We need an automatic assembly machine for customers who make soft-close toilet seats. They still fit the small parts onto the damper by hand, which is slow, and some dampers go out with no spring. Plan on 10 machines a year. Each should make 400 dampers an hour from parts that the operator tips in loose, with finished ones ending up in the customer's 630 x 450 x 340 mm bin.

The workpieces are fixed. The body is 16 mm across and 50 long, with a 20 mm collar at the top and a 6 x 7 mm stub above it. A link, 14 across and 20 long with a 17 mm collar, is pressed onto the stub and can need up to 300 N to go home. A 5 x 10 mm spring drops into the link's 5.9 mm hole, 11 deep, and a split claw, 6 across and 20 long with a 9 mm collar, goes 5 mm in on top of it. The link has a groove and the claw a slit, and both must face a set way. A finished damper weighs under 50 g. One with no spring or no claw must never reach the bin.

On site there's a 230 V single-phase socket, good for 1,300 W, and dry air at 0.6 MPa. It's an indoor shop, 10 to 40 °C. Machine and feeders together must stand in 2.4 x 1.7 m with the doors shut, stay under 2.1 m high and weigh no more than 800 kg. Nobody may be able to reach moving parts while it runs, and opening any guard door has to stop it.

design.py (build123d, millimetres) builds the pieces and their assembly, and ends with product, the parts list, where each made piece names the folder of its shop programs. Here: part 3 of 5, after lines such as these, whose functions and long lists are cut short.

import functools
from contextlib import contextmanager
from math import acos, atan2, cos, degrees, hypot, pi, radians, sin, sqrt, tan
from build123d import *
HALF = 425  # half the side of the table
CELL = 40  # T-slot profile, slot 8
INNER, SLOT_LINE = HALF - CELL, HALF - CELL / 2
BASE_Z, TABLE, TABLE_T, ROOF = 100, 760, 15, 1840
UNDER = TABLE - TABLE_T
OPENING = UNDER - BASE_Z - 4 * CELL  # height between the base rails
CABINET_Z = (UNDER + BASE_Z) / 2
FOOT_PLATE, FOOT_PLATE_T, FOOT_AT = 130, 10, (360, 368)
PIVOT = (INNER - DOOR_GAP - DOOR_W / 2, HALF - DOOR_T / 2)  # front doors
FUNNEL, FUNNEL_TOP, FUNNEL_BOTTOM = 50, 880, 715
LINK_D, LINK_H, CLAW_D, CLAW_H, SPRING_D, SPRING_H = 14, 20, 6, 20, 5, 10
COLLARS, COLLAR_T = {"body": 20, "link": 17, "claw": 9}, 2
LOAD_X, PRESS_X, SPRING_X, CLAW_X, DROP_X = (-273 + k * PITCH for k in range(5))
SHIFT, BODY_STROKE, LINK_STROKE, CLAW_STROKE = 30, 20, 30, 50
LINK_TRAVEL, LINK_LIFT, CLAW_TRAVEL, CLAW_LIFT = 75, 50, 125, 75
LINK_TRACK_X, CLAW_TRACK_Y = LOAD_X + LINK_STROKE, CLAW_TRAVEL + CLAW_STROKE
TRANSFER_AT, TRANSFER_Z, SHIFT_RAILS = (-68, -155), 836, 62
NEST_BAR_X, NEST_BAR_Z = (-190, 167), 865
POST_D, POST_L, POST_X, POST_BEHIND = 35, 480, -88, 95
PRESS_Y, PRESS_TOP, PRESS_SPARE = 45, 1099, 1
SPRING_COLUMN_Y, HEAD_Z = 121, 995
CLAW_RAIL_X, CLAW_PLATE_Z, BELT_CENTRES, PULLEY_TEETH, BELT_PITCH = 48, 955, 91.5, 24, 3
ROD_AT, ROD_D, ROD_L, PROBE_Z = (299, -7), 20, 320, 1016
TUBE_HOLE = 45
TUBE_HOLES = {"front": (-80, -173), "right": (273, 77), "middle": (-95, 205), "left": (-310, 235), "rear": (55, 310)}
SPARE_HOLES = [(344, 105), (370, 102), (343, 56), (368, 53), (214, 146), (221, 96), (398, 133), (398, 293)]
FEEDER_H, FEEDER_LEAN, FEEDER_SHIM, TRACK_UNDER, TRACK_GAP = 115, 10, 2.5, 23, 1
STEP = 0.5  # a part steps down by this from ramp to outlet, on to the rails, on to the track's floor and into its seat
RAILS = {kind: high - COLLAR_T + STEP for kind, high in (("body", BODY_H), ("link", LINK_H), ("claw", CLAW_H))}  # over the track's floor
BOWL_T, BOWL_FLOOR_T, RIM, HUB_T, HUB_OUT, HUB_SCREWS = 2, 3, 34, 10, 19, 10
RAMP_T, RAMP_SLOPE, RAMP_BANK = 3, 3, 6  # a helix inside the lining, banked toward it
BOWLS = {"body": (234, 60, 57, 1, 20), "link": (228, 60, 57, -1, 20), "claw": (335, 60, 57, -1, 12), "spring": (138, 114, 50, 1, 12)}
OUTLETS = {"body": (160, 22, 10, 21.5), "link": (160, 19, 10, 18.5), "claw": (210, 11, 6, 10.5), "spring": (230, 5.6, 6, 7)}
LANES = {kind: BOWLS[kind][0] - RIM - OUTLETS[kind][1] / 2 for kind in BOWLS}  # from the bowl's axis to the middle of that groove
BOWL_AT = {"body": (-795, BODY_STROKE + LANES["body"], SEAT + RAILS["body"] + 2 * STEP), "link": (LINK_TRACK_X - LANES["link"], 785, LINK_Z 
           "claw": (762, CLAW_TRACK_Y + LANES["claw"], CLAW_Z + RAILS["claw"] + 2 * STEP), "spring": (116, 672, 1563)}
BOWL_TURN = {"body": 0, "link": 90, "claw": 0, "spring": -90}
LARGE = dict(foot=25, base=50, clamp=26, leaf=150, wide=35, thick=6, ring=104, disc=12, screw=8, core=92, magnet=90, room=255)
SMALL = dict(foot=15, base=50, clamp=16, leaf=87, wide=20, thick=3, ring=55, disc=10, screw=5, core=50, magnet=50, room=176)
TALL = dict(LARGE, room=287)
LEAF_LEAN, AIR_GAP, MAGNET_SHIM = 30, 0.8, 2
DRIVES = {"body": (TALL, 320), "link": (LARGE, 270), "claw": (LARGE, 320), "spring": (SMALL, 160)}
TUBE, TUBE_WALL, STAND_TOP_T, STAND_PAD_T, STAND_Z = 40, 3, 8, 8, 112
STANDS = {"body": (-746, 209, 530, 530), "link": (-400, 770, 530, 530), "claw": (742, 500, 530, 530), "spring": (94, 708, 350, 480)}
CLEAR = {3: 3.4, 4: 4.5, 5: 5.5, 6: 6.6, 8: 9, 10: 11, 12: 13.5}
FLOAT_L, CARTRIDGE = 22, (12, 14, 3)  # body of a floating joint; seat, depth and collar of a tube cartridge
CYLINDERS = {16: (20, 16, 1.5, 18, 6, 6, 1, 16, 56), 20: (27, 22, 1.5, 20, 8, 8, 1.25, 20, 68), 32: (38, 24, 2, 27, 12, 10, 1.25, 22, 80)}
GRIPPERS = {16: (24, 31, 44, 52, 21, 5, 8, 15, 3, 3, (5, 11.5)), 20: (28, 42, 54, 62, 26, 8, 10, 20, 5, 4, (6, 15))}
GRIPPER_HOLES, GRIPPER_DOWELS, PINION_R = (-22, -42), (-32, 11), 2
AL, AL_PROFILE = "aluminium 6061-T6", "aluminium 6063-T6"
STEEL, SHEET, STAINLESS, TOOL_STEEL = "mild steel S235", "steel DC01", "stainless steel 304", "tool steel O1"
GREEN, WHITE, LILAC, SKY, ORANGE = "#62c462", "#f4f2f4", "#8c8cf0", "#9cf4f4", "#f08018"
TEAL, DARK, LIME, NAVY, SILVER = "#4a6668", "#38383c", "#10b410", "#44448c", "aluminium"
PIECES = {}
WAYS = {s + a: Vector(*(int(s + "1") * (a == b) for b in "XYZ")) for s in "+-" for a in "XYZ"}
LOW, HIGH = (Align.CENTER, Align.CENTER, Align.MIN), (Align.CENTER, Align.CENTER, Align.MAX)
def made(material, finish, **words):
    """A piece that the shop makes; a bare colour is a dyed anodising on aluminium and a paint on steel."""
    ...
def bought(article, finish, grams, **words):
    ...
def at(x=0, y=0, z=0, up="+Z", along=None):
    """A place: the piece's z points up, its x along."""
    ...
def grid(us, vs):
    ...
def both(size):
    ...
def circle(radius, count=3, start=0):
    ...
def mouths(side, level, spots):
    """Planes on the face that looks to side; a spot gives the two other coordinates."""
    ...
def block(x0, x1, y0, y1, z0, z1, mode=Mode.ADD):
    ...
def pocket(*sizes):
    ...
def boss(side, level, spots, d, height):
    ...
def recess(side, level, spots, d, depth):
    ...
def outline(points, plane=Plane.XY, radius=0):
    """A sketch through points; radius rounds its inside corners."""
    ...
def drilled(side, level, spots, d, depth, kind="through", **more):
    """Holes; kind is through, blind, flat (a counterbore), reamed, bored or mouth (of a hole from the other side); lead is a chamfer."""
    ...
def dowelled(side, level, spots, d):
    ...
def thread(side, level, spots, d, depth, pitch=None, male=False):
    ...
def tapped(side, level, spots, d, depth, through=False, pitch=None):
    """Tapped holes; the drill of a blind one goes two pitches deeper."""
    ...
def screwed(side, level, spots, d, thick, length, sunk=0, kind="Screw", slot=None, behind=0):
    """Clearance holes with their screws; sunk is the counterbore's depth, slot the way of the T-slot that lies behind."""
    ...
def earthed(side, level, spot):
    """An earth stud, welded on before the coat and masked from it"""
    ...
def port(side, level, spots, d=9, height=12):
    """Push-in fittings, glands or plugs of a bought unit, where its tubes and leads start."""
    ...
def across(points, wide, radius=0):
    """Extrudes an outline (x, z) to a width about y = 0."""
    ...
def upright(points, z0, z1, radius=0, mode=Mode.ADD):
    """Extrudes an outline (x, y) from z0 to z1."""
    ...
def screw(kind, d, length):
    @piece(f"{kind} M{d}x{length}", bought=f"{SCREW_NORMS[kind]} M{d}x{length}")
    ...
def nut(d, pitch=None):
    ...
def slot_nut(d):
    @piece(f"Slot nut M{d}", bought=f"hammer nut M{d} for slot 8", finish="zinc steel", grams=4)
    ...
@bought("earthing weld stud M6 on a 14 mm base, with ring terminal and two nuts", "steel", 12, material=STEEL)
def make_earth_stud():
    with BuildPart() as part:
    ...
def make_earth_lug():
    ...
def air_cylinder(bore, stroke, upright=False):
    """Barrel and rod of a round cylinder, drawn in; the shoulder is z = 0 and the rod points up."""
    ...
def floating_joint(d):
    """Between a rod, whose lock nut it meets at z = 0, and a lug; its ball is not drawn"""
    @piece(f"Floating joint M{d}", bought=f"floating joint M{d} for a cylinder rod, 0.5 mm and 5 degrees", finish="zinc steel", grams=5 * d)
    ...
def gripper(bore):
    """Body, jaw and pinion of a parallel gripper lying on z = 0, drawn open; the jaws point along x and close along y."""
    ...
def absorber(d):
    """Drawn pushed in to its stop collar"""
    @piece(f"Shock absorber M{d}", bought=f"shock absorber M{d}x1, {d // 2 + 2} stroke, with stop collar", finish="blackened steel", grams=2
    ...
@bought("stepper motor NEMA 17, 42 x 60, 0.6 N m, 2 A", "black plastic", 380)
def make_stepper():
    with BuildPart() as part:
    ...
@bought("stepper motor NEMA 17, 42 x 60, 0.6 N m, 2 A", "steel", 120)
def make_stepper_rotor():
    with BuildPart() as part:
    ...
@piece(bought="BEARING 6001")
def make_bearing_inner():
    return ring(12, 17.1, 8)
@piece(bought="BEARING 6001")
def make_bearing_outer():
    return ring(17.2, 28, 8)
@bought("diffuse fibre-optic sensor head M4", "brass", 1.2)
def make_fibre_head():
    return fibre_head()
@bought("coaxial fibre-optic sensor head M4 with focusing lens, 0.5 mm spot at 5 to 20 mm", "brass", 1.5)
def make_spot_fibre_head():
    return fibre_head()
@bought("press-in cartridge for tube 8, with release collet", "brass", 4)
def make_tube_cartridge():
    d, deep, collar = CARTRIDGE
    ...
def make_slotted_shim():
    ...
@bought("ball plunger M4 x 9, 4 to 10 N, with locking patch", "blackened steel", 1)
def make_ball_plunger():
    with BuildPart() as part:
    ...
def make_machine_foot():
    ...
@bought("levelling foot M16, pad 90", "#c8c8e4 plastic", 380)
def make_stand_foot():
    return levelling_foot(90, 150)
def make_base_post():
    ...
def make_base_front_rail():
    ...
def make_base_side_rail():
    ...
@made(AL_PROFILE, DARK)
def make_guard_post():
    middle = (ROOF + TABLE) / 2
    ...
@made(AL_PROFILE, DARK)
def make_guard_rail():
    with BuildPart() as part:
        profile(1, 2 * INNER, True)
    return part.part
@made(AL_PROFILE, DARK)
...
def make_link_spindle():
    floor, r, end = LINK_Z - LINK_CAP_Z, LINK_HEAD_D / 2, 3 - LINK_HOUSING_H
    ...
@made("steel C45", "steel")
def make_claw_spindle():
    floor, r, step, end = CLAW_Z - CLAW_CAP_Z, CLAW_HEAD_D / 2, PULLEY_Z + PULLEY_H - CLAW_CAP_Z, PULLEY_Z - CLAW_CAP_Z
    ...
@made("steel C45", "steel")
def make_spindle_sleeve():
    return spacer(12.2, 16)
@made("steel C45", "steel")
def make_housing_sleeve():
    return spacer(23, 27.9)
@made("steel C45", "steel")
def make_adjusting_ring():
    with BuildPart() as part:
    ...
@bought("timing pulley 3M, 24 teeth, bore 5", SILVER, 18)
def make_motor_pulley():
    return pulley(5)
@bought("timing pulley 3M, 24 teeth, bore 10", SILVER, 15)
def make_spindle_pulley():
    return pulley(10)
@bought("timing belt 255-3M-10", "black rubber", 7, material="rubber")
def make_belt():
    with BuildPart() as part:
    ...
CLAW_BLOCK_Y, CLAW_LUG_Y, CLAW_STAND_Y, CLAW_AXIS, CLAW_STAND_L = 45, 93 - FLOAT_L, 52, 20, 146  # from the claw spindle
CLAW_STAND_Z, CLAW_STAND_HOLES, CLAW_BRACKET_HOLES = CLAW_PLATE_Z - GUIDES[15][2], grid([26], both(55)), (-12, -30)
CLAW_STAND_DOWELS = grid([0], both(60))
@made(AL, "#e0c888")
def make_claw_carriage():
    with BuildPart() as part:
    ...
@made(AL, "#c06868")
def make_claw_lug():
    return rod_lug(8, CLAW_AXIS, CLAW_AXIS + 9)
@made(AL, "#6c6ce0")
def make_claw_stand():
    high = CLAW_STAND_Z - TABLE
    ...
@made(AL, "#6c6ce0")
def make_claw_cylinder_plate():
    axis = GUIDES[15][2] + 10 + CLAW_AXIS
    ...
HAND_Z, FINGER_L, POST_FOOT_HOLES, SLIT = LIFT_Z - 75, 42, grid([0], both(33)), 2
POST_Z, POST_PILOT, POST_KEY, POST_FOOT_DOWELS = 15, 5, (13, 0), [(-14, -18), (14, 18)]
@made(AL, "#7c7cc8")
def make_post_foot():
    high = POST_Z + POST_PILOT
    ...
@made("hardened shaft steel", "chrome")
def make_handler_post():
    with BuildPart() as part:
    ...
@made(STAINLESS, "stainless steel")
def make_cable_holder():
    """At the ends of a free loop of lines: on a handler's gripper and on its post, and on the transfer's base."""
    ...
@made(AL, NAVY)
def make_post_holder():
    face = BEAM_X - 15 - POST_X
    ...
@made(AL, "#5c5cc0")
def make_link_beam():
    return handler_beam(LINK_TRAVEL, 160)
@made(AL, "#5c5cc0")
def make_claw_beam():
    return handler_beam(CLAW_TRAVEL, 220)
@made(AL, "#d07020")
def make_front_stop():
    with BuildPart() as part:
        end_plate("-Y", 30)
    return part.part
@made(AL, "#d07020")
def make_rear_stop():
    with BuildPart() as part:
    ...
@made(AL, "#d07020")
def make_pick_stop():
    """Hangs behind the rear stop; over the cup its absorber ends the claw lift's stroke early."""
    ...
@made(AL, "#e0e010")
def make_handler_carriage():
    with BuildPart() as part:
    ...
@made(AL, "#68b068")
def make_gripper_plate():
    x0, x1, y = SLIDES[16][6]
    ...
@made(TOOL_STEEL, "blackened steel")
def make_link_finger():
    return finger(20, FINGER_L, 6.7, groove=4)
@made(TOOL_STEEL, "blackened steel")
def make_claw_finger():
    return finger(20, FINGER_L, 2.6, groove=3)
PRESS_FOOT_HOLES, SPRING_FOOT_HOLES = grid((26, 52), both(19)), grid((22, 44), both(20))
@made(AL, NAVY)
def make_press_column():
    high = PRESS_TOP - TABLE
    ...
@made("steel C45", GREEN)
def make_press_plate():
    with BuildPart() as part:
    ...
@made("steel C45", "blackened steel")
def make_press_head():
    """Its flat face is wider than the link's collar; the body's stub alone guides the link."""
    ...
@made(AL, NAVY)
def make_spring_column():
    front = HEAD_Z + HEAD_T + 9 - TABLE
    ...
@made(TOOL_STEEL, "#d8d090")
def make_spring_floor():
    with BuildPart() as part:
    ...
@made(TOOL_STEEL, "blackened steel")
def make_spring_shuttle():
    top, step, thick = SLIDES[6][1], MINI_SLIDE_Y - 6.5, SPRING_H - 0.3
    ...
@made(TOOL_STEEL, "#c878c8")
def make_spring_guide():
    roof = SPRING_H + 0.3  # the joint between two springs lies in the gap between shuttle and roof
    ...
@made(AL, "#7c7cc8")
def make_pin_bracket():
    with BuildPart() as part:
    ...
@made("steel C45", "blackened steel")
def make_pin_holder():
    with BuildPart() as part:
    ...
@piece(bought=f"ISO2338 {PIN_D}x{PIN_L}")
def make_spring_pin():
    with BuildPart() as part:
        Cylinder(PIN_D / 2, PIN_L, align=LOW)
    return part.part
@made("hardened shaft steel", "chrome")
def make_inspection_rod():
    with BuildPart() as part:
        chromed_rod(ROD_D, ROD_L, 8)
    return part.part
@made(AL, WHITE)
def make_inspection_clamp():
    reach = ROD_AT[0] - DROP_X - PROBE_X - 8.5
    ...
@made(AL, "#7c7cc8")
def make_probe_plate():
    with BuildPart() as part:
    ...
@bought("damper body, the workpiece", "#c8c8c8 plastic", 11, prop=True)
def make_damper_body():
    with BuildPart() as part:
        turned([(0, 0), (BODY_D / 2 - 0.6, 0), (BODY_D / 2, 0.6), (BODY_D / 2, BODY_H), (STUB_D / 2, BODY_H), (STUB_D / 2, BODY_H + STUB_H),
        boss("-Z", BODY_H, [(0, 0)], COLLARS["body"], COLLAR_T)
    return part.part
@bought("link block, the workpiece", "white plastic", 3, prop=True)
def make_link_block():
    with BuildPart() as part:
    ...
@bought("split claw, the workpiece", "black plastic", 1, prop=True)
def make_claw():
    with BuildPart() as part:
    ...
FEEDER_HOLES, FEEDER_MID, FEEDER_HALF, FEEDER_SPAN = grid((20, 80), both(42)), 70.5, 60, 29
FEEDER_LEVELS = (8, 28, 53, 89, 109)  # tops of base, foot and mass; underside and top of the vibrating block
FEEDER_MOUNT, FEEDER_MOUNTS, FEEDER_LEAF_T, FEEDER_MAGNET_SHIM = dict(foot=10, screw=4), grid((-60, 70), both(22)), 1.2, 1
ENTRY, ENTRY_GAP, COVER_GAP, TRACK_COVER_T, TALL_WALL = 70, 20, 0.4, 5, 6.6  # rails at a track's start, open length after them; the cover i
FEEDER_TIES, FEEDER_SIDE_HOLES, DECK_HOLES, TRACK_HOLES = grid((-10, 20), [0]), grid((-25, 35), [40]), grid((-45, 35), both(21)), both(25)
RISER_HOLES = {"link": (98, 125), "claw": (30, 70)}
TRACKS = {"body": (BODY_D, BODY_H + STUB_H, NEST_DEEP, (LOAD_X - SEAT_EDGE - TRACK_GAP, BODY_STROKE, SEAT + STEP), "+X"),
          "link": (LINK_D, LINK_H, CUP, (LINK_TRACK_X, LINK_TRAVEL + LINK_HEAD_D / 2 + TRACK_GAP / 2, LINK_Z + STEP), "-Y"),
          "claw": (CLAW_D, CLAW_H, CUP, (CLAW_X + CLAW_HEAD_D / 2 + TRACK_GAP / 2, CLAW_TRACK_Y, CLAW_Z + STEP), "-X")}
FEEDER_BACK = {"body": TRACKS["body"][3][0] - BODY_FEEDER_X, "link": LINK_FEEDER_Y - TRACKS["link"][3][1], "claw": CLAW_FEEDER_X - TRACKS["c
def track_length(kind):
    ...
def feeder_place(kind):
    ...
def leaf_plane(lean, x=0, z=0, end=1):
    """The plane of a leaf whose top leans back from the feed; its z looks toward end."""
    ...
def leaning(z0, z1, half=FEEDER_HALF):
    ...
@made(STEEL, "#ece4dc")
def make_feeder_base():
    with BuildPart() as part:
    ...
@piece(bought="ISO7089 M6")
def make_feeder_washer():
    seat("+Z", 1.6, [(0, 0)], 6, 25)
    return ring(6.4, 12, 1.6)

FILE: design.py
def shim(long, wide, thick, spots, d):
    """Its slots open toward -y, so that it is changed with the screws only slackened; its thickness is chosen at fitting"""
    with BuildPart() as part:
        Box(long, wide, thick, align=LOW)
        with BuildSketch() as slots:
            with Locations(*[(x, y - wide / 2) for x, y in spots]):
                SlotCenterToCenter(wide, CLEAR[d] + 1, rotation=90)
        extrude(slots.sketch, thick, mode=Mode.SUBTRACT)
    return part.part


@made(STAINLESS, "stainless steel")
def make_feeder_shim():
    """One under each pair of screws sets the track's height and tilt."""
    return shim(104, 20, FEEDER_SHIM, [(y, 0) for _, y in FEEDER_HOLES[:2]], 6)


@made(STAINLESS, "stainless steel")
def make_feeder_magnet_shim():
    return shim(72, 40, FEEDER_MAGNET_SHIM, grid(both(30), [0]), 4)


@bought("anti-vibration mount 16 x 10, M4, 55 Shore", "black plastic", 8)
def make_feeder_mount():
    return rubber_foot(FEEDER_MOUNT)


@made(STEEL, LIME)
def make_feeder_foot():
    under = FEEDER_LEVELS[0] + FEEDER_MOUNT["foot"]
    with BuildPart() as part:
        block(-72, 82, -33, 33, under, FEEDER_LEVELS[1])
        screwed("-Z", under, FEEDER_TIES, 6, FEEDER_LEVELS[1] - under, 20, kind="Sunk screw")
        tapped("-Z", under, FEEDER_MOUNTS, 4, FEEDER_LEVELS[1] - under, True)
    return part.part


def leaf_seats(v):
    for end in both(1):
        tapped(leaf_plane(FEEDER_LEAN, end * FEEDER_HALF, FEEDER_MID, end), 0, grid(both(12), [v]), 5, 11)


@made(STEEL, "blackened steel")
def make_feeder_mass():
    with BuildPart() as part:
        across(leaning(*FEEDER_LEVELS[1:3]), 52)
        leaf_seats(-FEEDER_SPAN)
        tapped("-Z", FEEDER_LEVELS[1], FEEDER_TIES, 6, 12)
        tapped("+Z", FEEDER_LEVELS[2], grid((-25, 35), [0]), 4, 8)
        tapped("+Y", 26, FEEDER_SIDE_HOLES, 5, 9)
        tapped("-Y", -26, FEEDER_SIDE_HOLES, 5, 9)
    return part.part


@made(STEEL, "blackened steel")
def make_vibrating_block():
    with BuildPart() as part:
        across(leaning(*FEEDER_LEVELS[3:]), 50)
        leaf_seats(FEEDER_SPAN)
        tapped("+Z", FEEDER_LEVELS[4], DECK_HOLES, 4, 8)
    return part.part


@bought("feeder electromagnet 230 V 25 VA", "black plastic", 420)
def make_feeder_magnet():
    with BuildPart() as part:
        block(-36, 36, -20, 20, 0, 4)
        block(-22, 22, -20, 20, 4, 28)
        block(-22, 22, -9, 9, 28, FEEDER_LEVELS[3] - FEEDER_LEVELS[2] - FEEDER_MAGNET_SHIM - 0.5)
        screwed("+Z", 4, grid(both(30), [0]), 4, 4, 10)
        port("+Y", 20, [(15, 20)], 8, 3)
    return part.part


@made("spring steel", "blackened steel")
def make_feeder_leaf():
    with BuildPart() as part:
        Box(48, 2 * FEEDER_SPAN + 16, FEEDER_LEAF_T, align=LOW)
        drilled("+Z", FEEDER_LEAF_T, grid(both(12), both(FEEDER_SPAN)), CLEAR[5], FEEDER_LEAF_T)
    return part.part


@made(STEEL, "blackened steel")
def make_feeder_clamp():
    with BuildPart() as part:
        Box(48, 16, 5, align=LOW)
        screwed("+Z", 5, grid(both(12), [0]), 5, 5, 16)
    return part.part


@made(STEEL, "#8488a0")
def make_feeder_side():
    with BuildPart() as part:
        across(leaning(FEEDER_LEVELS[1] + 1, FEEDER_LEVELS[4] - 2), 3)
        drilled("+Y", 1.5, FEEDER_SIDE_HOLES, CLEAR[5], 3)
        drilled("+Y", 1.5, [(20, FEEDER_LEVELS[2] + 20)], 18, 3)
        with BuildSketch(Plane.XZ):
            with Locations((-22, 62), (-22, 84)):
                SlotOverall(18, 7)
        extrude(amount=2, both=True, mode=Mode.SUBTRACT)
    return part.part


@made(AL, "#ece4dc")
def make_feeder_deck():
    thick = FEEDER_H - FEEDER_LEVELS[4]
    with BuildPart() as part:
        block(-72, 60, -28, 28, -thick, 0)
        screwed("+Z", 0, DECK_HOLES, 4, thick, 12)
        screwed("-Z", -thick, grid(TRACK_HOLES, [1.5]), 4, thick, 14, kind="Sunk screw")
    return part.part


def covered(kind):
    return track_length(kind) - ENTRY - ENTRY_GAP


def shoulder(kind):
    """From the middle of a track to its tall wall, beside the collars."""
    return COLLARS[kind] / 2 + 0.5


def cover_holes(kind):
    return grid([-30 - (covered(kind) - 40) * k / 3 for k in range(4)], [shoulder(kind) + TALL_WALL / 2])


def track_fibres(kind):
    """One sees that parts wait; the other, that the track is full, and stops the bowl."""
    return grid((-60, 25 - covered(kind)), [0])


def track(kind):
    """The floor is z = 0 and the end at the escapement x = 0; the tall wall carries the cover strip.
    A part comes in lying, either end first; its collar stays on the two rails at the start, and its foot swings down between them."""
    d, high, wall = TRACKS[kind][:3]
    g, long, back, rails = d / 2 + 0.3, track_length(kind), shoulder(kind) + TALL_WALL, RAILS[kind]
    ledge, top = rails - 2 * STEP, high + COVER_GAP
    with BuildPart() as part:
        extrude(outline([(-g - 4, -TRACK_UNDER), (back, -TRACK_UNDER), (back, ledge), (g, ledge), (g, 0), (-g, 0), (-g, wall), (-g - 4, wall)], Plane.YZ), long, dir=(-1, 0, 0))
        block(-covered(kind), 0, shoulder(kind), back, ledge, top)
        block(-long, ENTRY - long, g, back, ledge, rails)
        block(-long, ENTRY - long, -g - 4, -g, wall, rails)
        if kind == "body":
            with BuildSketch(Plane.XZ) as window:
                with Locations((ENTRY / 2 - long, (wall + rails - 6) / 2)):
                    RectangleRounded(ENTRY - 12, rails - wall - 6, 6.5)
            extrude(window.sketch, g + 4, mode=Mode.SUBTRACT)
        else:
            pocket(-20, 0, -20, 20, -TRACK_UNDER, -5)
        tapped("-Z", -TRACK_UNDER, grid([u - FEEDER_BACK[kind] for u in TRACK_HOLES], [1.5]), 4, 12)
        tapped("+Z", top, cover_holes(kind), 3, 8)
    return part.part


def track_cover(kind):
    with BuildPart() as part:
        block(-covered(kind), 0, -5, shoulder(kind) + TALL_WALL, 0, TRACK_COVER_T)
        screwed("+Z", TRACK_COVER_T, cover_holes(kind), 3, TRACK_COVER_T, 12)
        tapped("+Z", TRACK_COVER_T, track_fibres(kind), 4, TRACK_COVER_T, True)
    return part.part


def riser(kind):
    high = feeder_place(kind).position.Z - FEEDER_SHIM - TABLE
    half = [(16, -high), (16, -14), (50, -14), (50, 0)]
    with BuildPart() as part:
        extrude(outline(half + [(-y, z) for y, z in half[::-1]], Plane.YZ.offset(10)), max(80, RISER_HOLES[kind][1] + 2), dir=(1, 0, 0))
        tapped("+Z", 0, FEEDER_HOLES, 6, 14, True)
        tapped("-Z", -high, grid(RISER_HOLES[kind], [0]), 8, 18)
    return part.part

# ======== Bowl feeders: the drive stands on z = 0
# On these leaves the bowls ring at 65 to 95 Hz and the tracks near 95 Hz; each controller is tuned to its feeder.
# The leaves throw at 12 to 18 degrees where the ramp runs, and the base's recoil steepens that to 24 and more; at 2 g parts climb 40 to 80 mm a second.
# Every screw of a feeder or a station, and every set screw, is put in with thread-locker

def drive_height(kind):
    size = DRIVES[kind][0]
    return size["foot"] + size["base"] + size["room"] + size["disc"] + HUB_T


def bowl_place(kind):
    """The underside of a bowl, turned so that its outlet leaves along x at -y."""
    x, y, z = BOWL_AT[kind]
    return Pos(x, y, z + OUTLETS[kind][2] - BOWLS[kind][1]) * Rot(0, 0, BOWL_TURN[kind])


def stand_height(kind):
    return bowl_place(kind).position.Z - drive_height(kind)


def leaf_places(kind):
    """The middles of the three leaves, x along the feed, on z = 0."""
    return [Rot(0, 0, 120 * k) * at(DRIVES[kind][0]["ring"], along="+Y" if BOWLS[kind][3] > 0 else "-Y") for k in range(3)]


def block_face(size, along):
    """The point (x, z) on a lower leaf block's face, so far down the leaf from its middle."""
    lean, half = radians(LEAF_LEAN), size["thick"] / 2
    return along * sin(lean) - half * cos(lean), -along * cos(lean) - half * sin(lean)


def block_holes(size):
    toe = block_face(size, size["leaf"] / 2)[0]
    return grid((toe - 1.5 * size["screw"], toe - 4.5 * size["screw"]), [0])


def seat_spots(kind, end):
    return [tuple((place * Pos(end * x, y)).position)[:2] for place in leaf_places(kind) for x, y in block_holes(DRIVES[kind][0])]


def foot_spots(kind):
    return circle(DRIVES[kind][1] / 2 - DRIVES[kind][0]["foot"] - 2, 3, 60)


def cover_planes(kind, radius, angles=(70, -70, 110, -110)):
    return [Plane((x, y, DRIVES[kind][0]["base"] / 2), (0, 0, 1), (x, y, 0)) for a in angles for x, y in circle(radius, 1, a)]


def magnet_holes(size):
    return grid(both(size["core"] * 0.4), [0])


ARMATURE_T, COVER_T, COVER_HOLE, COVER_ARC = 12, 1.5, 16, 179


def drive_base(kind):
    size, d = DRIVES[kind]
    r, high, m = d / 2 - COVER_T - 0.5, size["base"], size["screw"]
    with BuildPart() as part:
        Cylinder(r, high, align=LOW)
        screwed("-Z", 0, seat_spots(kind, 1) + grid([0], both(size["core"] / 4)), m, high, 60)
        tapped("-Z", 0, foot_spots(kind), m, 2 * m)
        for plane in cover_planes(kind, r):
            tapped(plane, 0, [(0, 0)], 5, 10)
    return part.part


def drive_disc(kind):
    size, d = DRIVES[kind]
    thick, m = size["disc"], size["screw"]
    with BuildPart() as part:
        Cylinder(d / 2 + HUB_OUT, thick, align=LOW)
        screwed("+Z", thick, seat_spots(kind, -1) + grid([0], both(size["core"] / 5)), m, thick, 20, kind="Sunk screw")
        screwed("-Z", 0, circle(d / 2 + HUB_SCREWS, 3, 60), 6, thick, {12: 20, 10: 16}[thick])
    return part.part


def cable_plane(kind, radius):
    """Where the magnet's lead leaves the cover, between two leaves at the rear."""
    size = DRIVES[kind][0]
    x, y = circle(radius, 1, 180)[0]
    return Plane((x, y, size["base"] + 16), (0, 0, 1), (x, y, 0))


def drive_cover(kind, middle=0):
    """Half of the cover, about the angle middle; with the front half off, the leaves and the magnet's gap are in reach."""
    size, d = DRIVES[kind]
    with BuildPart() as part:
        revolve(outline([(d / 2 - u, z) for u, z in ((COVER_T, 0), (0, 0), (0, size["base"] + size["room"] - 3), (COVER_T, size["base"] + size["room"] - 3))],
                        Plane.XZ.rotated((0, 0, middle - COVER_ARC / 2))), Axis.Z, COVER_ARC)
        for plane in cover_planes(kind, d / 2, (middle - 70, middle + 70)):
            screwed(plane, 0, [(0, 0)], 5, 3, 10, kind="Button screw")
        if middle:
            drilled(cable_plane(kind, d / 2), 0, [(0, 0)], COVER_HOLE, 3)
    return part.part


def leaf_span(size):
    return (size["leaf"] - size["clamp"]) / 2


def leaf_block(size):
    m, z0 = size["screw"], -size["room"] / 2
    toe, crest, heel = block_face(size, size["leaf"] / 2), block_face(size, size["leaf"] / 2 - size["clamp"]), block_holes(size)[1][0] - 1.5 * m
    with BuildPart() as part:
        across([(heel, z0), (toe[0], z0), toe, crest, (heel, crest[1])], size["wide"])
        tapped(leaf_plane(LEAF_LEAN), -size["thick"] / 2, [(0, -leaf_span(size))], m, 2 * m)
        tapped("-Z", z0, block_holes(size), m, 14)
    return part.part


def leaf(size):
    with BuildPart() as part:
        Box(size["wide"], size["leaf"], size["thick"])
        drilled("+Z", size["thick"] / 2, grid([0], both(leaf_span(size))), CLEAR[size["screw"]], size["thick"])
    return part.part


def leaf_clamp(size):
    with BuildPart() as part:
        Box(size["wide"], size["clamp"], size["screw"], align=LOW)
        screwed("+Z", size["screw"], [(0, 0)], size["screw"], size["screw"], {8: 25, 5: 16}[size["screw"]])
    return part.part


def pedestal_height(size):
    return size["room"] - size["magnet"] - MAGNET_SHIM - ARMATURE_T


def pedestal(size):
    high, m = pedestal_height(size), size["screw"]
    with BuildPart() as part:
        Cylinder(size["core"] / 2 + 4, high, align=LOW)
        tapped("-Z", 0, grid([0], both(size["core"] / 4)), m, 14)
        tapped("+Z", high, magnet_holes(size), m, 14)
    return part.part


def armature(size):
    with BuildPart() as part:
        Box(size["core"] * 0.55, size["core"] * 0.75, ARMATURE_T, align=HIGH)
        tapped("+Z", 0, grid([0], both(size["core"] / 5)), size["screw"], ARMATURE_T, True)
    return part.part


def bowl_magnet(size):
    r, high, m = size["core"], size["magnet"] - AIR_GAP, size["screw"]
    with BuildPart() as part:
        Box(r, r * 0.6, 6, align=LOW)
        Box(r * 0.55, r * 0.8, high * 0.75, align=LOW)
        Box(r * 0.4, r * 0.7, high, align=LOW)
        screwed("+Z", 6, magnet_holes(size), m, 6, 20)
        port("+Y", r * 0.4, [(0, high * 0.55), (0, high * 0.3)], 9, 2)
    return part.part


def magnet_shim(size):
    """Sets the air gap, after the leaves are clamped."""
    return shim(size["core"], size["core"] * 0.6, MAGNET_SHIM, magnet_holes(size), size["screw"])


def rubber_foot(size):
    high, m = size["foot"], size["screw"]
    with BuildPart() as part:
        Cylinder(high * 0.8, high, align=LOW)
        boss("+Z", high, [(0, 0)], m, 1.5 * m)
        thread("+Z", high + 1.5 * m, [(0, 0)], m, 1.5 * m, male=True)
        tapped("-Z", 0, [(0, 0)], m, min(10, high - 5))
    return part.part


def annulus(outer, inner, z0, z1):
    with BuildSketch(Plane.XY.offset(z0)) as plan:
        Circle(outer)
        if inner:
            Circle(inner, mode=Mode.SUBTRACT)
    extrude(plan.sketch, z1 - z0)


def bowl_hub(kind):
    r = DRIVES[kind][1] / 2
    with BuildPart() as part:
        annulus(r + HUB_OUT, r - 15, -HUB_T, 0)
        tapped("-Z", -HUB_T, circle(r + HUB_SCREWS, 3, 60), 6, HUB_T, True)
    return part.part


def ramp_bank(kind):
    """By how much the ramp's edge at the lining lies under its inner edge."""
    return BOWLS[kind][4] * sin(radians(RAMP_BANK))


def ramp_radius(kind):
    bank = radians(RAMP_BANK)
    return BOWLS[kind][0] - RIM - (BOWLS[kind][4] * cos(bank) + RAMP_T * sin(bank)) / 2 - 0.05


def ramp_pitch(kind):
    return 2 * pi * ramp_radius(kind) * tan(radians(RAMP_SLOPE))


def ramp_rise(kind):
    """Its toe is sunk in the floor up to its inner edge, and its top ends a step above the outlet."""
    return BOWLS[kind][2] - OUTLETS[kind][2] + STEP + ramp_bank(kind)


def ramp_angle(kind):
    return 360 * ramp_rise(kind) / ramp_pitch(kind)


def toe_angle(kind):
    return -90 - BOWLS[kind][3] * (ramp_angle(kind) + 0.1)


def bowl_ramp(kind):
    """A flat bar wound about z, from its toe on +x."""
    hand, wide = BOWLS[kind][3:]
    path = Helix(ramp_pitch(kind), ramp_rise(kind), ramp_radius(kind), lefthand=hand < 0)
    with BuildPart() as part:
        with BuildSketch(Plane(path @ 0, (1, 0, 0), path % 0)):
            Rectangle(wide, RAMP_T, rotation=hand * RAMP_BANK)
        sweep(path=path, is_frenet=True)
    return part.part


def toe_window(kind, z0, z1):
    """Where the ramp's toe lies in the floor; the seam round it is welded shut."""
    r, _, _, hand, wide = BOWLS[kind]
    span = 360 * (RAMP_T + ramp_bank(kind)) / ramp_pitch(kind) + 0.5
    section = [(r - RIM - wide - 0.6, z0), (r - RIM, z0), (r - RIM, z1), (r - RIM - wide - 0.6, z1)]
    revolve(outline(section, Plane.XZ.rotated((0, 0, toe_angle(kind) - (0.2 if hand > 0 else span - 0.2)))), Axis.Z, span, mode=Mode.SUBTRACT)


def bowl_floor(kind):
    r, high, deep = BOWLS[kind][:3]
    with BuildPart() as part:
        annulus(r - BOWL_T, 0, 0, BOWL_FLOOR_T)
        if high - deep == BOWL_FLOOR_T:
            toe_window(kind, 0, BOWL_FLOOR_T)
    return part.part


@made(STAINLESS, GREEN)
def make_spring_bowl_false_floor():
    with BuildPart() as part:
        annulus(BOWLS["spring"][0] - RIM, 0, -BOWL_T, 0)
        toe_window("spring", -BOWL_T, 0)
        drilled("+Z", 0, [(0, 0)], 3, BOWL_T)  # vent
    return part.part


OUTLET_WALLS, OUTLET_UNDER, WIPER_HOLES, WIPER_T = (10, 5), 12, grid((10, 24), [-5]), 3  # outer and inner wall


def outlet_sides(kind):
    """The y of the outlet's outer and inner side."""
    y = RIM - BOWLS[kind][0]
    return y - OUTLET_WALLS[0], y + OUTLETS[kind][1] + OUTLET_WALLS[1]


def outlet_notch(kind, outer):
    """The two angles between which the outlet crosses the shell of this radius, and its depth under the rim."""
    y0, y1 = outlet_sides(kind)
    start, end = degrees(acos(min(1, -y0 / (outer - BOWL_T)))), degrees(acos(-y1 / outer))
    return sorted(-90 + BOWLS[kind][3] * a for a in (start - 0.1, end + 0.1)), OUTLETS[kind][2] + OUTLET_UNDER


def shell(kind, outer, z0, z1):
    angles, deep = outlet_notch(kind, outer)
    with BuildPart() as part:
        annulus(outer, outer - BOWL_T, z0, z1)
        upright([(0, 0), *(circle(2 * outer, 1, a)[0] for a in angles)], BOWLS[kind][1] - deep, z1, mode=Mode.SUBTRACT)
    return part.part


def bowl_lining(kind):
    return shell(kind, BOWLS[kind][0] - RIM + BOWL_T, BOWL_FLOOR_T, BOWLS[kind][1] - BOWL_T)


def bowl_wall(kind):
    return shell(kind, BOWLS[kind][0], 0, BOWLS[kind][1])


def bowl_rim(kind):
    (r, high, _, hand, _), (y0, y1) = BOWLS[kind], outlet_sides(kind)
    with BuildPart() as part:
        annulus(r - BOWL_T, r - RIM, high - BOWL_T, high)
        pocket(-0.2 * hand, hand * r, y0 - 0.2, y1 + 0.2, 0, high)
    return part.part


def bowl_outlet(kind):
    """Carries the ramp on along its tangent: a shelf one part wide under the wiper, open to the bowl, then a groove with a flared mouth."""
    (_, high, _, hand, _), (long, wide, deep, gap), (y0, y1) = BOWLS[kind], OUTLETS[kind], outlet_sides(kind)
    floor, near, far, shelf = high - deep, y0 + OUTLET_WALLS[0], y1 - OUTLET_WALLS[1], round(1.6 * wide)

    def handed(points):
        return [(hand * x, y) for x, y in points]

    with BuildPart() as part:
        upright(handed([(0, y0), (long, y0), (long, y1), (shelf, y1), (shelf - 5, far), (0, far)]), floor - OUTLET_UNDER, floor, 6)
        block(0, hand * long, y0, near, floor, high)
        upright(handed([(shelf, y1), (shelf, y1 - 1), (shelf + 15, far), (long, far), (long, y1)]), floor, high)
        block(0, hand * 30, y0, near, high, floor + gap)
        tapped("+Z", floor + gap, handed([(x, near + y) for x, y in WIPER_HOLES]), 4, 9)
        if kind == "spring":  # the tube is held on the outlet itself, and its bore is wider than the groove
            d, seat_l, _ = CARTRIDGE
            block(long - seat_l - 3, long, y0, y1, floor, high + 5)
            pocket(long - seat_l - 3, long - seat_l, near, far, floor, high + 5)
            recess("+Z", high + 5, [(long - seat_l, -LANES[kind])], wide, deep + 5)
            drilled("+X", long, [(-LANES[kind], floor + SPRING_D / 2)], d, seat_l, "bored", lead=0.3)
    return part.part


@made(STAINLESS, GREEN)
def make_wiper():
    """Sweeps back into the bowl any part that stands up or rides on another; x runs with the feed"""
    with BuildPart() as part:
        upright([(-4, -OUTLET_WALLS[0]), (30, -OUTLET_WALLS[0]), (30, 15), (26, 15), (-4, -2)], -WIPER_T / 2, WIPER_T / 2)
        drilled("+Z", WIPER_T / 2, WIPER_HOLES, CLEAR[4], WIPER_T)
    return part.part


def stand_tube(long):
    with BuildPart() as part:
        with BuildSketch():
            RectangleRounded(TUBE, TUBE, TUBE_WALL)
            Rectangle(TUBE - 2 * TUBE_WALL, TUBE - 2 * TUBE_WALL, mode=Mode.SUBTRACT)
        extrude(amount=long / 2, both=True)
    return part.part


def stand_leg(kind):
    return stand_tube(stand_height(kind) - STAND_TOP_T - STAND_Z)


def drive_place(kind):
    return Pos(*BOWL_AT[kind][:2], stand_height(kind)) * Rot(0, 0, -45)


def stand_top(kind):
    x, y, wide, deep = STANDS[kind]
    m = DRIVES[kind][0]["screw"]
    with BuildPart() as part:
        Box(wide, deep, STAND_TOP_T, align=HIGH)
        screwed("-Z", -STAND_TOP_T, [(p.X - x, p.Y - y) for p in ((drive_place(kind) * Pos(*spot)).position for spot in foot_spots(kind))], m, STAND_TOP_T, 16)
        u, v = circle(DRIVES[kind][1] / 2 + 30, 1, 110)[0]
        earthed("+Z", 0, (BOWL_AT[kind][0] - x + u, BOWL_AT[kind][1] - y + v))
    return part.part


TIE_LUGS, TIE_LUG_T = both(100), 6


@made(STEEL, WHITE)
def make_stand_tie():  # the narrow stand alone would tip at 9 degrees
    with BuildPart() as part:
        block(-15, 15, -15, STANDS["spring"][1] - STANDS["spring"][3] / 2 - SLOT_LINE, -TIE_LUG_T, 0)
        screwed("-Z", -TIE_LUG_T, [(0, 0)], 6, TIE_LUG_T, 16, slot="+X")
    return part.part


def stand_shelf(wide, deep):
    with BuildPart() as part:
        Box(wide - 2 * TUBE, deep - 2 * TUBE, 3, align=HIGH)
    return part.part


@made(STEEL, WHITE)
def make_stand_pad():
    with BuildPart() as part:
        Box(TUBE, TUBE, STAND_PAD_T, align=HIGH)
        tapped("+Z", 0, [(0, 0)], 16, STAND_PAD_T, True)
    return part.part


@made(AL, "#303038")
def make_body_track():
    return track("body")


@made(STAINLESS, "#202020")
def make_body_track_cover():
    return track_cover("body")


@made(AL, "#303038")
def make_link_track():
    return track("link")


@made(STAINLESS, "#202020")
def make_link_track_cover():
    return track_cover("link")


@made(AL, "#303038")
def make_claw_track():
    return track("claw")


@made(STAINLESS, "#202020")
def make_claw_track_cover():
    return track_cover("claw")


@made(AL, "#ece4dc")
def make_link_riser():
    return riser("link")


@made(AL, "#78c8c8")
def make_claw_riser():
    return riser("claw")  # carries the feeder up to its track


@made(STEEL, DARK)
def make_body_drive_base():
    return drive_base("body")


@made(AL, GREEN)
def make_body_drive_disc():
    return drive_disc("body")


@made(SHEET, GREEN)
def make_body_drive_cover():
    return drive_cover("body", 180)


@made(SHEET, GREEN)
def make_body_drive_hatch():
    return drive_cover("body")


@made(STAINLESS, GREEN)
def make_body_bowl_hub():
    return bowl_hub("body")


@made(STAINLESS, GREEN)
def make_body_bowl_floor():
    return bowl_floor("body")


@made(STAINLESS, GREEN)
def make_body_bowl_lining():
    return bowl_lining("body")


@made(STAINLESS, GREEN)
def make_body_bowl_rim():
    return bowl_rim("body")


@made(STAINLESS, GREEN)
def make_body_bowl_wall():
    return bowl_wall("body")


@made(STAINLESS, GREEN)
def make_body_bowl_ramp():
    return bowl_ramp("body")


@made(STAINLESS, GREEN)
def make_body_bowl_outlet():
    return bowl_outlet("body")


@made(STEEL, WHITE)
def make_body_stand_leg():
    return stand_leg("body")


@made(STEEL, WHITE)
def make_body_stand_top():
    return stand_top("body")


@made(STEEL, DARK)
def make_link_drive_base():
    return drive_base("link")


@made(AL, GREEN)
def make_link_drive_disc():
    return drive_disc("link")


@made(SHEET, GREEN)
def make_link_drive_cover():
    return drive_cover("link", 180)


@made(SHEET, GREEN)
def make_link_drive_hatch():
    return drive_cover("link")


@made(STAINLESS, GREEN)
def make_link_bowl_hub():
    return bowl_hub("link")


@made(STAINLESS, GREEN)
def make_link_bowl_floor():
    return bowl_floor("link")


@made(STAINLESS, GREEN)
def make_link_bowl_lining():
    return bowl_lining("link")


@made(STAINLESS, GREEN)
def make_link_bowl_rim():
    return bowl_rim("link")


@made(STAINLESS, GREEN)
def make_link_bowl_wall():
    return bowl_wall("link")


@made(STAINLESS, GREEN)
def make_link_bowl_ramp():
    return bowl_ramp("link")


@made(STAINLESS, GREEN)
def make_link_bowl_outlet():
    return bowl_outlet("link")


@made(STEEL, WHITE)
def make_link_stand_leg():
    return stand_leg("link")


@made(STEEL, WHITE)
def make_link_stand_top():
    return stand_top("link")


@made(STEEL, DARK)
def make_claw_drive_base():
    return drive_base("claw")


@made(AL, GREEN)
def make_claw_drive_disc():
    return drive_disc("claw")


@made(SHEET, GREEN)
def make_claw_drive_cover():
    return drive_cover("claw", 180)


@made(SHEET, GREEN)
def make_claw_drive_hatch():
    return drive_cover("claw")


@made(STAINLESS, GREEN)
def make_claw_bowl_hub():
    return bowl_hub("claw")


@made(STAINLESS, GREEN)
def make_claw_bowl_floor():
    return bowl_floor("claw")


@made(STAINLESS, GREEN)
def make_claw_bowl_lining():
    return bowl_lining("claw")


@made(STAINLESS, GREEN)
def make_claw_bowl_rim():
    return bowl_rim("claw")


@made(STAINLESS, GREEN)
def make_claw_bowl_wall():
    return bowl_wall("claw")


@made(STAINLESS, GREEN)
def make_claw_bowl_ramp():
    return bowl_ramp("claw")


@made(STAINLESS, GREEN)
def make_claw_bowl_outlet():
    return bowl_outlet("claw")


@made(STEEL, WHITE)
def make_claw_stand_leg():
    return stand_leg("claw")


@made(STEEL, WHITE)
def make_claw_stand_top():
    return stand_top("claw")


@made(STEEL, DARK)
def make_spring_drive_base():
    return drive_base("spring")


@made(AL, GREEN)
def make_spring_drive_disc():
    return drive_disc("spring")


@made(SHEET, GREEN)
def make_spring_drive_cover():
    return drive_cover("spring", 180)


@made(SHEET, GREEN)
def make_spring_drive_hatch():
    return drive_cover("spring")


@made(STAINLESS, GREEN)
def make_spring_bowl_hub():
    return bowl_hub("spring")


@made(STAINLESS, GREEN)
def make_spring_bowl_floor():
    return bowl_floor("spring")


@made(STAINLESS, GREEN)
def make_spring_bowl_lining():
    return bowl_lining("spring")


@made(STAINLESS, GREEN)
def make_spring_bowl_rim():
    return bowl_rim("spring")


@made(STAINLESS, GREEN)
def make_spring_bowl_wall():
    return bowl_wall("spring")


@made(STAINLESS, GREEN)
def make_spring_bowl_ramp():
    return bowl_ramp("spring")


@made(STAINLESS, GREEN)
def make_spring_bowl_outlet():
    return bowl_outlet("spring")


@made(STEEL, WHITE)
def make_spring_stand_leg():
    return stand_leg("spring")


@made(STEEL, WHITE)
def make_spring_stand_top():
    return stand_top("spring")


@made(STEEL, "blackened steel")
def make_large_leaf_block():
    return leaf_block(LARGE)


@made("spring steel", "blackened steel")
def make_large_leaf():
    return leaf(LARGE)


@made(STEEL, "blackened steel")
def make_large_leaf_clamp():
    return leaf_clamp(LARGE)


@made(STEEL, "blackened steel")
def make_large_pedestal():
    return pedestal(LARGE)


@made(STEEL, "blackened steel")
def make_large_armature():
    return armature(LARGE)


@made(STAINLESS, "stainless steel")
def make_large_magnet_shim():
    return magnet_shim(LARGE)


@made(STEEL, "blackened steel")
def make_tall_leaf_block():
    return leaf_block(TALL)


@made(STEEL, "blackened steel")
def make_tall_pedestal():
    return pedestal(TALL)


@made(STAINLESS, "stainless steel")
def make_small_magnet_shim():
    return magnet_shim(SMALL)


@made(STEEL, "blackened steel")
def make_small_leaf_block():
    return leaf_block(SMALL)


@made("spring steel", "blackened steel")
def make_small_leaf():
    return leaf(SMALL)


@made(STEEL, "blackened steel")
def make_small_leaf_clamp():
    return leaf_clamp(SMALL)


@made(STEEL, "blackened steel")
def make_small_pedestal():
    return pedestal(SMALL)


@made(STEEL, "blackened steel")
def make_small_armature():
    return armature(SMALL)


@bought("bowl feeder electromagnet 230 V 300 VA", "black plastic", 2200)
def make_large_magnet():
    return bowl_magnet(LARGE)


@bought("bowl feeder electromagnet 230 V 60 VA", "black plastic", 420)
def make_small_magnet():
    return bowl_magnet(SMALL)


@bought("anti-vibration mount 40 x 25, M8, 45 Shore", "black plastic", 75)
def make_large_mount():
    return rubber_foot(LARGE)


@bought("anti-vibration mount 24 x 15, M5, 45 Shore", "black plastic", 18)
def make_small_mount():
    return rubber_foot(SMALL)


@made(STEEL, WHITE)
def make_stand_rail():
    return stand_tube(STANDS["body"][2] - 2 * TUBE)


@made(STEEL, WHITE)
def make_short_stand_rail():
    return stand_tube(STANDS["spring"][2] - 2 * TUBE)


@made(STEEL, WHITE)
def make_long_stand_rail():
    return stand_tube(STANDS["spring"][3] - 2 * TUBE)


@made(STEEL, WHITE)
def make_square_shelf():
    return stand_shelf(*STANDS["body"][2:])


@made(STEEL, WHITE)
def make_narrow_shelf():
    return stand_shelf(*STANDS["spring"][2:])


# ======== Table

# What stands on the table: its place, its screw holes, their thread and its dowels
FEET = {
    "left support": (at(TRANSFER_AT[0] - SUPPORT_X, TRANSFER_AT[1], TABLE, along="-X"), SUPPORT_HOLES, 6, SUPPORT_DOWELS),
    "right support": (at(TRANSFER_AT[0] + SUPPORT_X, TRANSFER_AT[1], TABLE), SUPPORT_HOLES, 6, SUPPORT_DOWELS),
    "left bracket": (at(NEST_BAR_X[0] + 6, 0, TABLE), NEST_FOOT_HOLES, 6, NEST_FOOT_DOWELS),
    "right bracket": (at(NEST_BAR_X[1] - 6, 0, TABLE, along="-X"), NEST_FOOT_HOLES, 6, NEST_FOOT_DOWELS),
    "body stand": (at(LOAD_X + BODY_SLIDE_AT[0], BODY_STROKE + BODY_SLIDE_AT[1] + SLIDE_L / 2, TABLE, along="-X"), STAND_HOLES, 6, STAND_DOWELS),
    "stop plate": (at(LOAD_X + STOP_PLATE_AT[0], STOP_PLATE_AT[1], TABLE), STOP_PLATE_HOLES, 6, STAND_DOWELS),
    "link stand": (at(LINK_TRACK_X + LINK_SLIDE_AT[0] + SLIDE_L / 2, LINK_TRAVEL + LINK_SLIDE_AT[1], TABLE, along="+Y"), STAND_HOLES, 6, STAND_DOWELS),
    "claw stand": (at(CLAW_X + CLAW_RAIL_X, CLAW_TRACK_Y + CLAW_STAND_Y, TABLE), CLAW_STAND_HOLES, 6, CLAW_STAND_DOWELS),
    "press": (at(PRESS_X, PRESS_Y + 12.5, TABLE, along="+Y"), PRESS_FOOT_HOLES, 8, STAND_DOWELS),
    "spring": (at(SPRING_X, SPRING_COLUMN_Y + 8, TABLE, along="-Y"), SPRING_FOOT_HOLES, 6, STAND_DOWELS),
    "link post": (at(LOAD_X + POST_X, LINK_TRAVEL + POST_BEHIND, TABLE), POST_FOOT_HOLES, 8, POST_FOOT_DOWELS),
    "claw post": (at(CLAW_X + POST_X, CLAW_TRAVEL + POST_BEHIND, TABLE), POST_FOOT_HOLES, 8, POST_FOOT_DOWELS),
    "body feeder": (feeder_place("body"), FEEDER_HOLES, 6, []),
    "hanger": (at(DROP_X, 0, UNDER), HANGER_HOLES, 6, []),
}


def plan(place, spots):
    return [tuple((place * Pos(*spot)).position)[:2] for spot in spots]


@made(STEEL, "#66cccc")
def make_table():
    """From plate that is sold ground flat on both faces."""
    risers = [spot for kind, holes in RISER_HOLES.items() for spot in plan(feeder_place(kind), grid(holes, [0]))]
    with BuildPart() as part:
        with BuildSketch():
            RectangleRounded(2 * HALF, 2 * HALF, 3)
        extrude(amount=-TABLE_T)
        pocket(DROP_X - FUNNEL / 2 - 0.5, DROP_X + FUNNEL / 2 + 0.5, -FUNNEL / 2 - 0.5, FUNNEL / 2 + 0.5, -TABLE_T, 0)
        drilled("+Z", 0, list(TUBE_HOLES.values()), TUBE_HOLE, TABLE_T)
        for place, spots, d, _ in FEET.values():
            tapped("+Z", 0, plan(place, spots), d, TABLE_T, True)
        dowelled("+Z", 0, [spot for place, _, _, dowels in FEET.values() for spot in plan(place, dowels)], 5)
        earthed("-Z", -TABLE_T, (-150, 300))
        tapped("+Z", 0, SPARE_HOLES, 6, TABLE_T, True)
        drilled("+Z", 0, grid(both(PIVOT[0]), [-PIVOT[1]]), 4, 6, "reamed")
        screwed("-Z", -TABLE_T, grid(both(SLOT_LINE), both(SLOT_LINE)), 8, TABLE_T, 25, kind="Sunk screw")
        screwed("-Z", -TABLE_T, risers + [ROD_AT], 8, TABLE_T, 30, kind="Sunk screw")
        screwed("+Z", 0, grid(both(SLOT_LINE), [0]), 6, TABLE_T, 25, kind="Sunk screw", slot="+Y")
        screwed("+Z", 0, grid((-300, 0, 300), both(SLOT_LINE)), 6, TABLE_T, 25, kind="Sunk screw", slot="+X")
    return part.part

# ======== Putting it together

class Machine:
    """The copies with their places and bodies, and the order in which they go together."""

    def __init__(self):
        self.places, self.bodies, self.ports, self.eyes = {}, {"frame": []}, {}, {}
        self.joins, self.joints, self.drives, self.couples, self.stops, self.tools = [], [], [], [], [], []
        self.frame, self.body = Location(), "frame"
        self.order = self.steps = []
        self.waiting, self.threads, self.aside = [], [], None

    @contextmanager
    def reaching(self, *moves):
        """In a tight place the screws come in one by one, along these moves from their place outward."""
        before, self.aside = self.aside, [self.way(move) for move in moves]
        yield
        self.aside = before

    @contextmanager
    def on(self, place=Location(), body=None):
        """Works in the coordinates of place, and on a body."""
        before = self.frame, self.body
        self.frame, self.body = self.frame * place, body or self.body
        yield
        self.frame, self.body = before

    @contextmanager
    def bench(self, name, way="+Z", travel=150):
        """Builds a group aside and then brings it in."""
        steps, waiting, threads = self.steps, self.waiting, self.threads
        self.steps, self.waiting, self.threads = [], [], []
        yield
        steps += [{"group": name, "steps": self.steps}, {"put": ["@" + name], "from": self.way(way), "travel": travel}]
        self.steps, self.waiting, self.threads = steps, waiting + self.waiting, threads + self.threads
        self.drive_screws()

    def way(self, way):
        return numbers(Plane(self.frame).from_local_coords(WAYS.get(way, way) if isinstance(way, str) else way) - self.frame.position)

    def point(self, *point):
        return numbers((self.frame * Pos(*point)).position)

    def add(self, make, place, body):
        make()
        self.places.setdefault(make.name, []).append(place)
        name = f"{make.name}-{len(self.places[make.name])}"
        self.bodies.setdefault(body, []).append(name)
        self.ports[name] = [(body, Plane(place * p.location)) for p in make.notes.ports]
        self.threads += [(t["d"], *((place * Pos(t[end])).position for end in ("from", "to"))) for t in make.notes.threads if not t["male"]]
        return name

    def put(self, make, place=Location(), way=None, travel=None, body=None, along=(), nuts=True, **words):
        """Puts a copy in, from its own z unless a way is given, with the pieces that go along with it, its slot nuts and its screws."""
        lot = [(make, self.frame * place, body or self.body)] + [(m, self.frame * p, b or self.body) for m, p, b in along]
        for m, p, b in lot:
            m()
            self.waiting += [(kind, d, length, p * plane.location, b, sunk) for kind, d, length, plane, _, sunk in m.notes.screws]
            if nuts:
                self.slot_nuts(m, p)
        names = [self.add(*item) for item in lot]
        toward = Vector(self.way(way)) if way else Plane(lot[0][1]).z_dir
        step = {"put": names, "from": numbers(toward), "travel": travel or 60, **words}
        if make.notes.fittings:
            group, steps = names[0].lower().replace("-", " ") + " with its fittings", [step]
            for fitting, plane, kind in make.notes.fittings:
                where = lot[0][1] * plane.location
                steps.append({"put": [self.add(fitting, where, lot[0][2])], "from": numbers(Plane(where).z_dir), "travel": 14})
                self.join(kind, steps[-1]["put"][0], names[0])
            self.steps.append({"group": group, "steps": steps})
            step = {**step, "put": ["@" + group]}
        self.steps.append(step)
        self.drive_screws()
        return names if along else names[0]

    def slot_nuts(self, make, where):
        """Drops the hammer nuts for a piece into their slots and turns them."""
        make()
        for _, d, _, plane, slot, _ in make.notes.screws:
            if slot:
                place = where * Plane(plane.origin - plane.z_dir * slot[0], slot[1], plane.z_dir).location
                out = numbers(Plane(place).z_dir)
                self.steps.append({"put": [self.add(slot_nut(d), place, "frame")], "turn": {"at": numbers(place.position), "axis": out, "angle": 90}, "from": out, "travel": 12})

    def fasten(self, kind, d, length, planes):
        self.waiting += [(kind, d, length, self.frame * p.location, self.body, 0) for p in planes]
        self.drive_screws()

    def drive_screws(self):
        """Drives every waiting screw whose thread is there by now."""
        lots = {}
        for item in self.waiting[:]:
            kind, d, length, place, body, sunk = item
            head, out = place.position, Plane(place).z_dir
            for size, a, b in self.threads:
                if size == d and (a - head).cross(out).length < 0.05 and (b - head).cross(out).length < 0.05:
                    depths = sorted((head - end).dot(out) for end in (a, b))
                    if depths[0] < length - 1 and depths[1] > 0:
                        self.waiting.remove(item)
                        lots.setdefault((tuple(numbers(out)), length + sunk), []).append(self.add(screw(kind, d, length), place, body))
                        break
        for (out, length), names in lots.items():
            if self.aside is None:
                self.steps.append({"put": names, "from": list(out), "travel": length + 2})
            else:
                self.steps += [{"put": [name], "path": [numbers(Vector(out) * (length + 2)), *self.aside]} for name in names]

    def join(self, kind, first, *others):
        self.joins += [[first, other, kind] for other in others]

    def joint(self, name, kind, on, point, way, span=None, by=None, rated=0, speed=0, **words):
        self.joints.append({"name": name, "type": kind, "on": on, "moves": name, "at": self.point(*point), "axis": self.way(way), **({"range": span} if span else {}), **words})
        if by:
            self.drives.append({"joint": name, "by": by, "rated": rated, "peak": round(rated * 1.2, 2), "speed": speed, "brake": False})

    def copies(self, name):
        return [place * PIECES[name]() for place in self.places[name]]


def numbers(vector):
    return [round(v, 4) + 0.0 for v in vector]


def named(name):
    return PIECES[name.capitalize()]


def thrust(bore, pistons=1):
    """Newtons at 0.5 MPa; the supply's 0.6 MPa gives the peak."""
    return round(0.5 * pistons * pi * bore * bore / 4)


def round_cylinder(m, name, bore, stroke, place, plate, speed, out=False, floating=False, upright=False):
    """A cylinder whose shoulder lies at place, its nose nut behind a plate, the lock nut on its rod and, if it pushes a carriage, its floating joint."""
    barrel, rod = air_cylinder(bore, stroke, upright)
    _, nose, nose_pitch, nose_l, _, end, end_pitch, end_l, _ = CYLINDERS[bore]
    with m.on(place):
        pair = m.put(barrel, way="-Z", travel=nose_l + end_l + 10 + out * stroke, along=[(rod, Pos(0, 0, out * stroke), name)])
        m.put(nut(nose, nose_pitch), Pos(0, 0, plate), travel=40 + out * stroke)
        tip = out * stroke + nose_l + 4 + end_l
        m.put(nut(end, end_pitch), Pos(0, 0, tip - {6: 11, 8: 14, 10: 17}[end]), travel=20, body=name)
        if floating:
            m.put(floating_joint(end), Pos(0, 0, tip - end - 2), travel=20, body=name)
        m.joint(name, "slide", m.body, (0, 0, 0), "+Z", [-stroke, 0] if out else [0, stroke], pair, thrust(bore), speed)


def end_stop(m, d, place, behind):
    """A shock absorber with its tip at place and its body along z, and the lock nut that keeps its setting."""
    with m.on(place):
        name = m.put(absorber(d), Rot(180, 0, 0), "+Z", 45)
        m.put(nut(d, 1), Pos(0, 0, behind), travel=20)
    return name


def air_slide(m, name, parts, place, stroke, newtons, speed):
    with m.on(place):
        pair = m.put(parts[0], along=[(parts[1], Location(), name)])
        m.joint(name, "slide", m.body, (0, 0, 10), "+X", [0, stroke], pair, newtons, speed)
    return pair


def hand(m, name, bore, make_finger, place):
    """A gripper with its fingers; the second jaw follows the first through the gripper's rack and pinion."""
    (body, jaw, pinion), mid, travel, other, between = gripper(bore), GRIPPERS[bore][0] / 2, GRIPPERS[bore][8], name + " twin", name + " pinion"
    sides = ((name, Pos(0, 0, mid), "+Y"), (other, Pos(0, 0, mid) * Rot(180, 0, 0), "-Y"))
    with m.on(place), m.bench(name + " hand", travel=40):
        names = m.put(body, along=[(jaw, p, b) for b, p, _ in sides] + [(pinion, Pos(0, 0, mid), between)])
        fingers = [m.put(make_finger, p, way, 15, b) for b, p, way in sides]
        m.joint(name, "slide", m.body, (0, 0, mid), "-Y", [0, travel], names[:2], {16: 34, 20: 45}[bore], 60)
        m.joint(other, "slide", m.body, (0, 0, mid), "+Y", [0, travel])
        m.joint(between, "hinge", m.body, (-6, 0, mid), "+X")
        m.couples.append({"follows": between, "drive": name, "ratio": degrees(1 / PINION_R), "between": [names[3], names[1]], "unit": True})
        m.couples.append({"follows": other, "drive": between, "ratio": radians(PINION_R), "between": [names[2], names[3]], "unit": True})
        m.tools.append({"on": names[0], "at": m.point(GRIP_REACH, 0, mid), "payload_kg": 0.05})
    return fingers


def eye(m, name, holder, place):
    """The grommet in a cable holder, to which its lines are tied."""
    m.join("snap", m.put(make_grommet, place, -Plane(place).z_dir, 15), holder)
    m.eyes[name] = m.frame * place * Pos(0, 0, 2)


def shimmed(m, planes, way, out=None):
    """A slotted shim on each plane, pushed in round its screw from way; out is its move from there into the open."""
    for plane in planes:
        m.put(make_slotted_shim, Plane(plane.origin, Vector(way).cross(plane.z_dir), plane.z_dir).location, Vector(way), 25)
        if out:
            m.steps[-1] = {"put": m.steps[-1]["put"], "path": [m.way(Vector(way) * 50), list(out)]}


def framed(m, name, make, place, travel, way="+Z"):
    """A rail with its two or four screws, slid down the posts' slots."""
    with m.bench(name, way, travel):
        return m.put(make, place)


def build_base(m):
    with m.bench("base frame"):
        for k, (sx, sy) in enumerate(grid(both(1), both(1))):
            with m.bench(f"leg {k + 1}"):
                m.put(make_base_post, at(sx * INNER, sy * SLOT_LINE, CABINET_Z, along="+X" if sx > 0 else "-X"))
                m.put(make_foot_plate if sx == sy else make_mirrored_foot_plate, at(sx * HALF, sy * HALF, BASE_Z - FOOT_PLATE_T, along="+X" if sy > 0 else "-X"), "-Z")
                foot = Pos(sx * FOOT_AT[0], sy * FOOT_AT[1])
                with m.bench(f"foot {k + 1}", "-Z"):
                    m.put(make_machine_foot, foot)
                    m.put(nut(16), foot * Pos(0, 0, BASE_Z - FOOT_PLATE_T - 8))
        for z in (BASE_Z + CELL, UNDER - CELL):
            for s in both(1):
                framed(m, f"front rail {s} {z}", make_base_front_rail, at(0, s * SLOT_LINE, z, "+X", "+Z"), UNDER - z + 50)
                framed(m, f"side rail {s} {z}", make_base_side_rail, at(s * SLOT_LINE, 0, z, "+Y", "+Z"), UNDER - z + 50)
        m.put(make_cabinet_floor, Pos(0, 0, BASE_Z), "-Z", 120)


def hang_panel(m, make):
    with m.reaching((0, 0, 60)):
        name = m.put(make, way="-Z")
    shimmed(m, mouths("-Y", OPENING / 2, PANEL_HOLES) + mouths("+Y", -OPENING / 2, PANEL_HOLES), (0, 0, 1), (0, 0, UNDER))
    return name


def build_cabinet(m):
    for x, y in MANIFOLD_AT:
        m.put(make_valve_manifold, Pos(x, y, BASE_Z))
    for x in CONTROLLER_X:
        m.put(make_feeder_controller, Pos(x, CONTROLLER_Y, BASE_Z))
    with m.on(at(0, HALF - 1, CABINET_Z, "-Y")):
        rear = hang_panel(m, make_rear_panel)
        m.join("clamp", m.put(make_stop_button, Pos(*REAR_STOP_AT), "-Z"), rear)  # clamp rings are not drawn
        for spot in GLAND_AT:
            m.join("snap", m.put(make_grommet, Pos(*spot), "-Z", 15), rear)
    with m.on(at(0, INNER, CABINET_Z, "-Y")):
        m.put(make_electrical_board)
        for z in DUCT_Z:
            m.put(make_wiring_duct, Pos(0, z, BOARD_T))
        for z, row in zip(DIN_Z, DIN_ROWS):
            din, x = m.put(make_din_rail, Pos(0, z, BOARD_T)), -228
            for make in row:
                m.join("clamp", m.put(make, Pos(x + make.wide / 2, z, BOARD_T + 7.5), "+X", 500 - x - 228), din)
                x += make.wide + 6
    with m.on(LEFT_PANEL):
        left = hang_panel(m, make_left_panel)
        m.put(make_air_unit, at(*AIR_UNIT_AT, up="-Z", along="-X"))
        m.put(make_main_switch, at(*SWITCH_AT, up="-Z", along="-X"))
        for make, spot in ((make_stop_button, LEFT_STOP_AT), (make_silencer, SILENCER_AT)):
            m.join("clamp", m.put(make, Pos(*spot), "-Z"), left)
        for spot in LEFT_GLANDS:
            m.join("snap", m.put(make_grommet, Pos(*spot), "-Z", 15), left)
    with m.on(at(HALF - 1, 0, CABINET_Z, "-X", "-Y")):
        hang_panel(m, make_chute_panel)
    m.put(make_earth_lug, at(-300, INNER, BASE_Z + 1.5 * CELL, "-Y"))
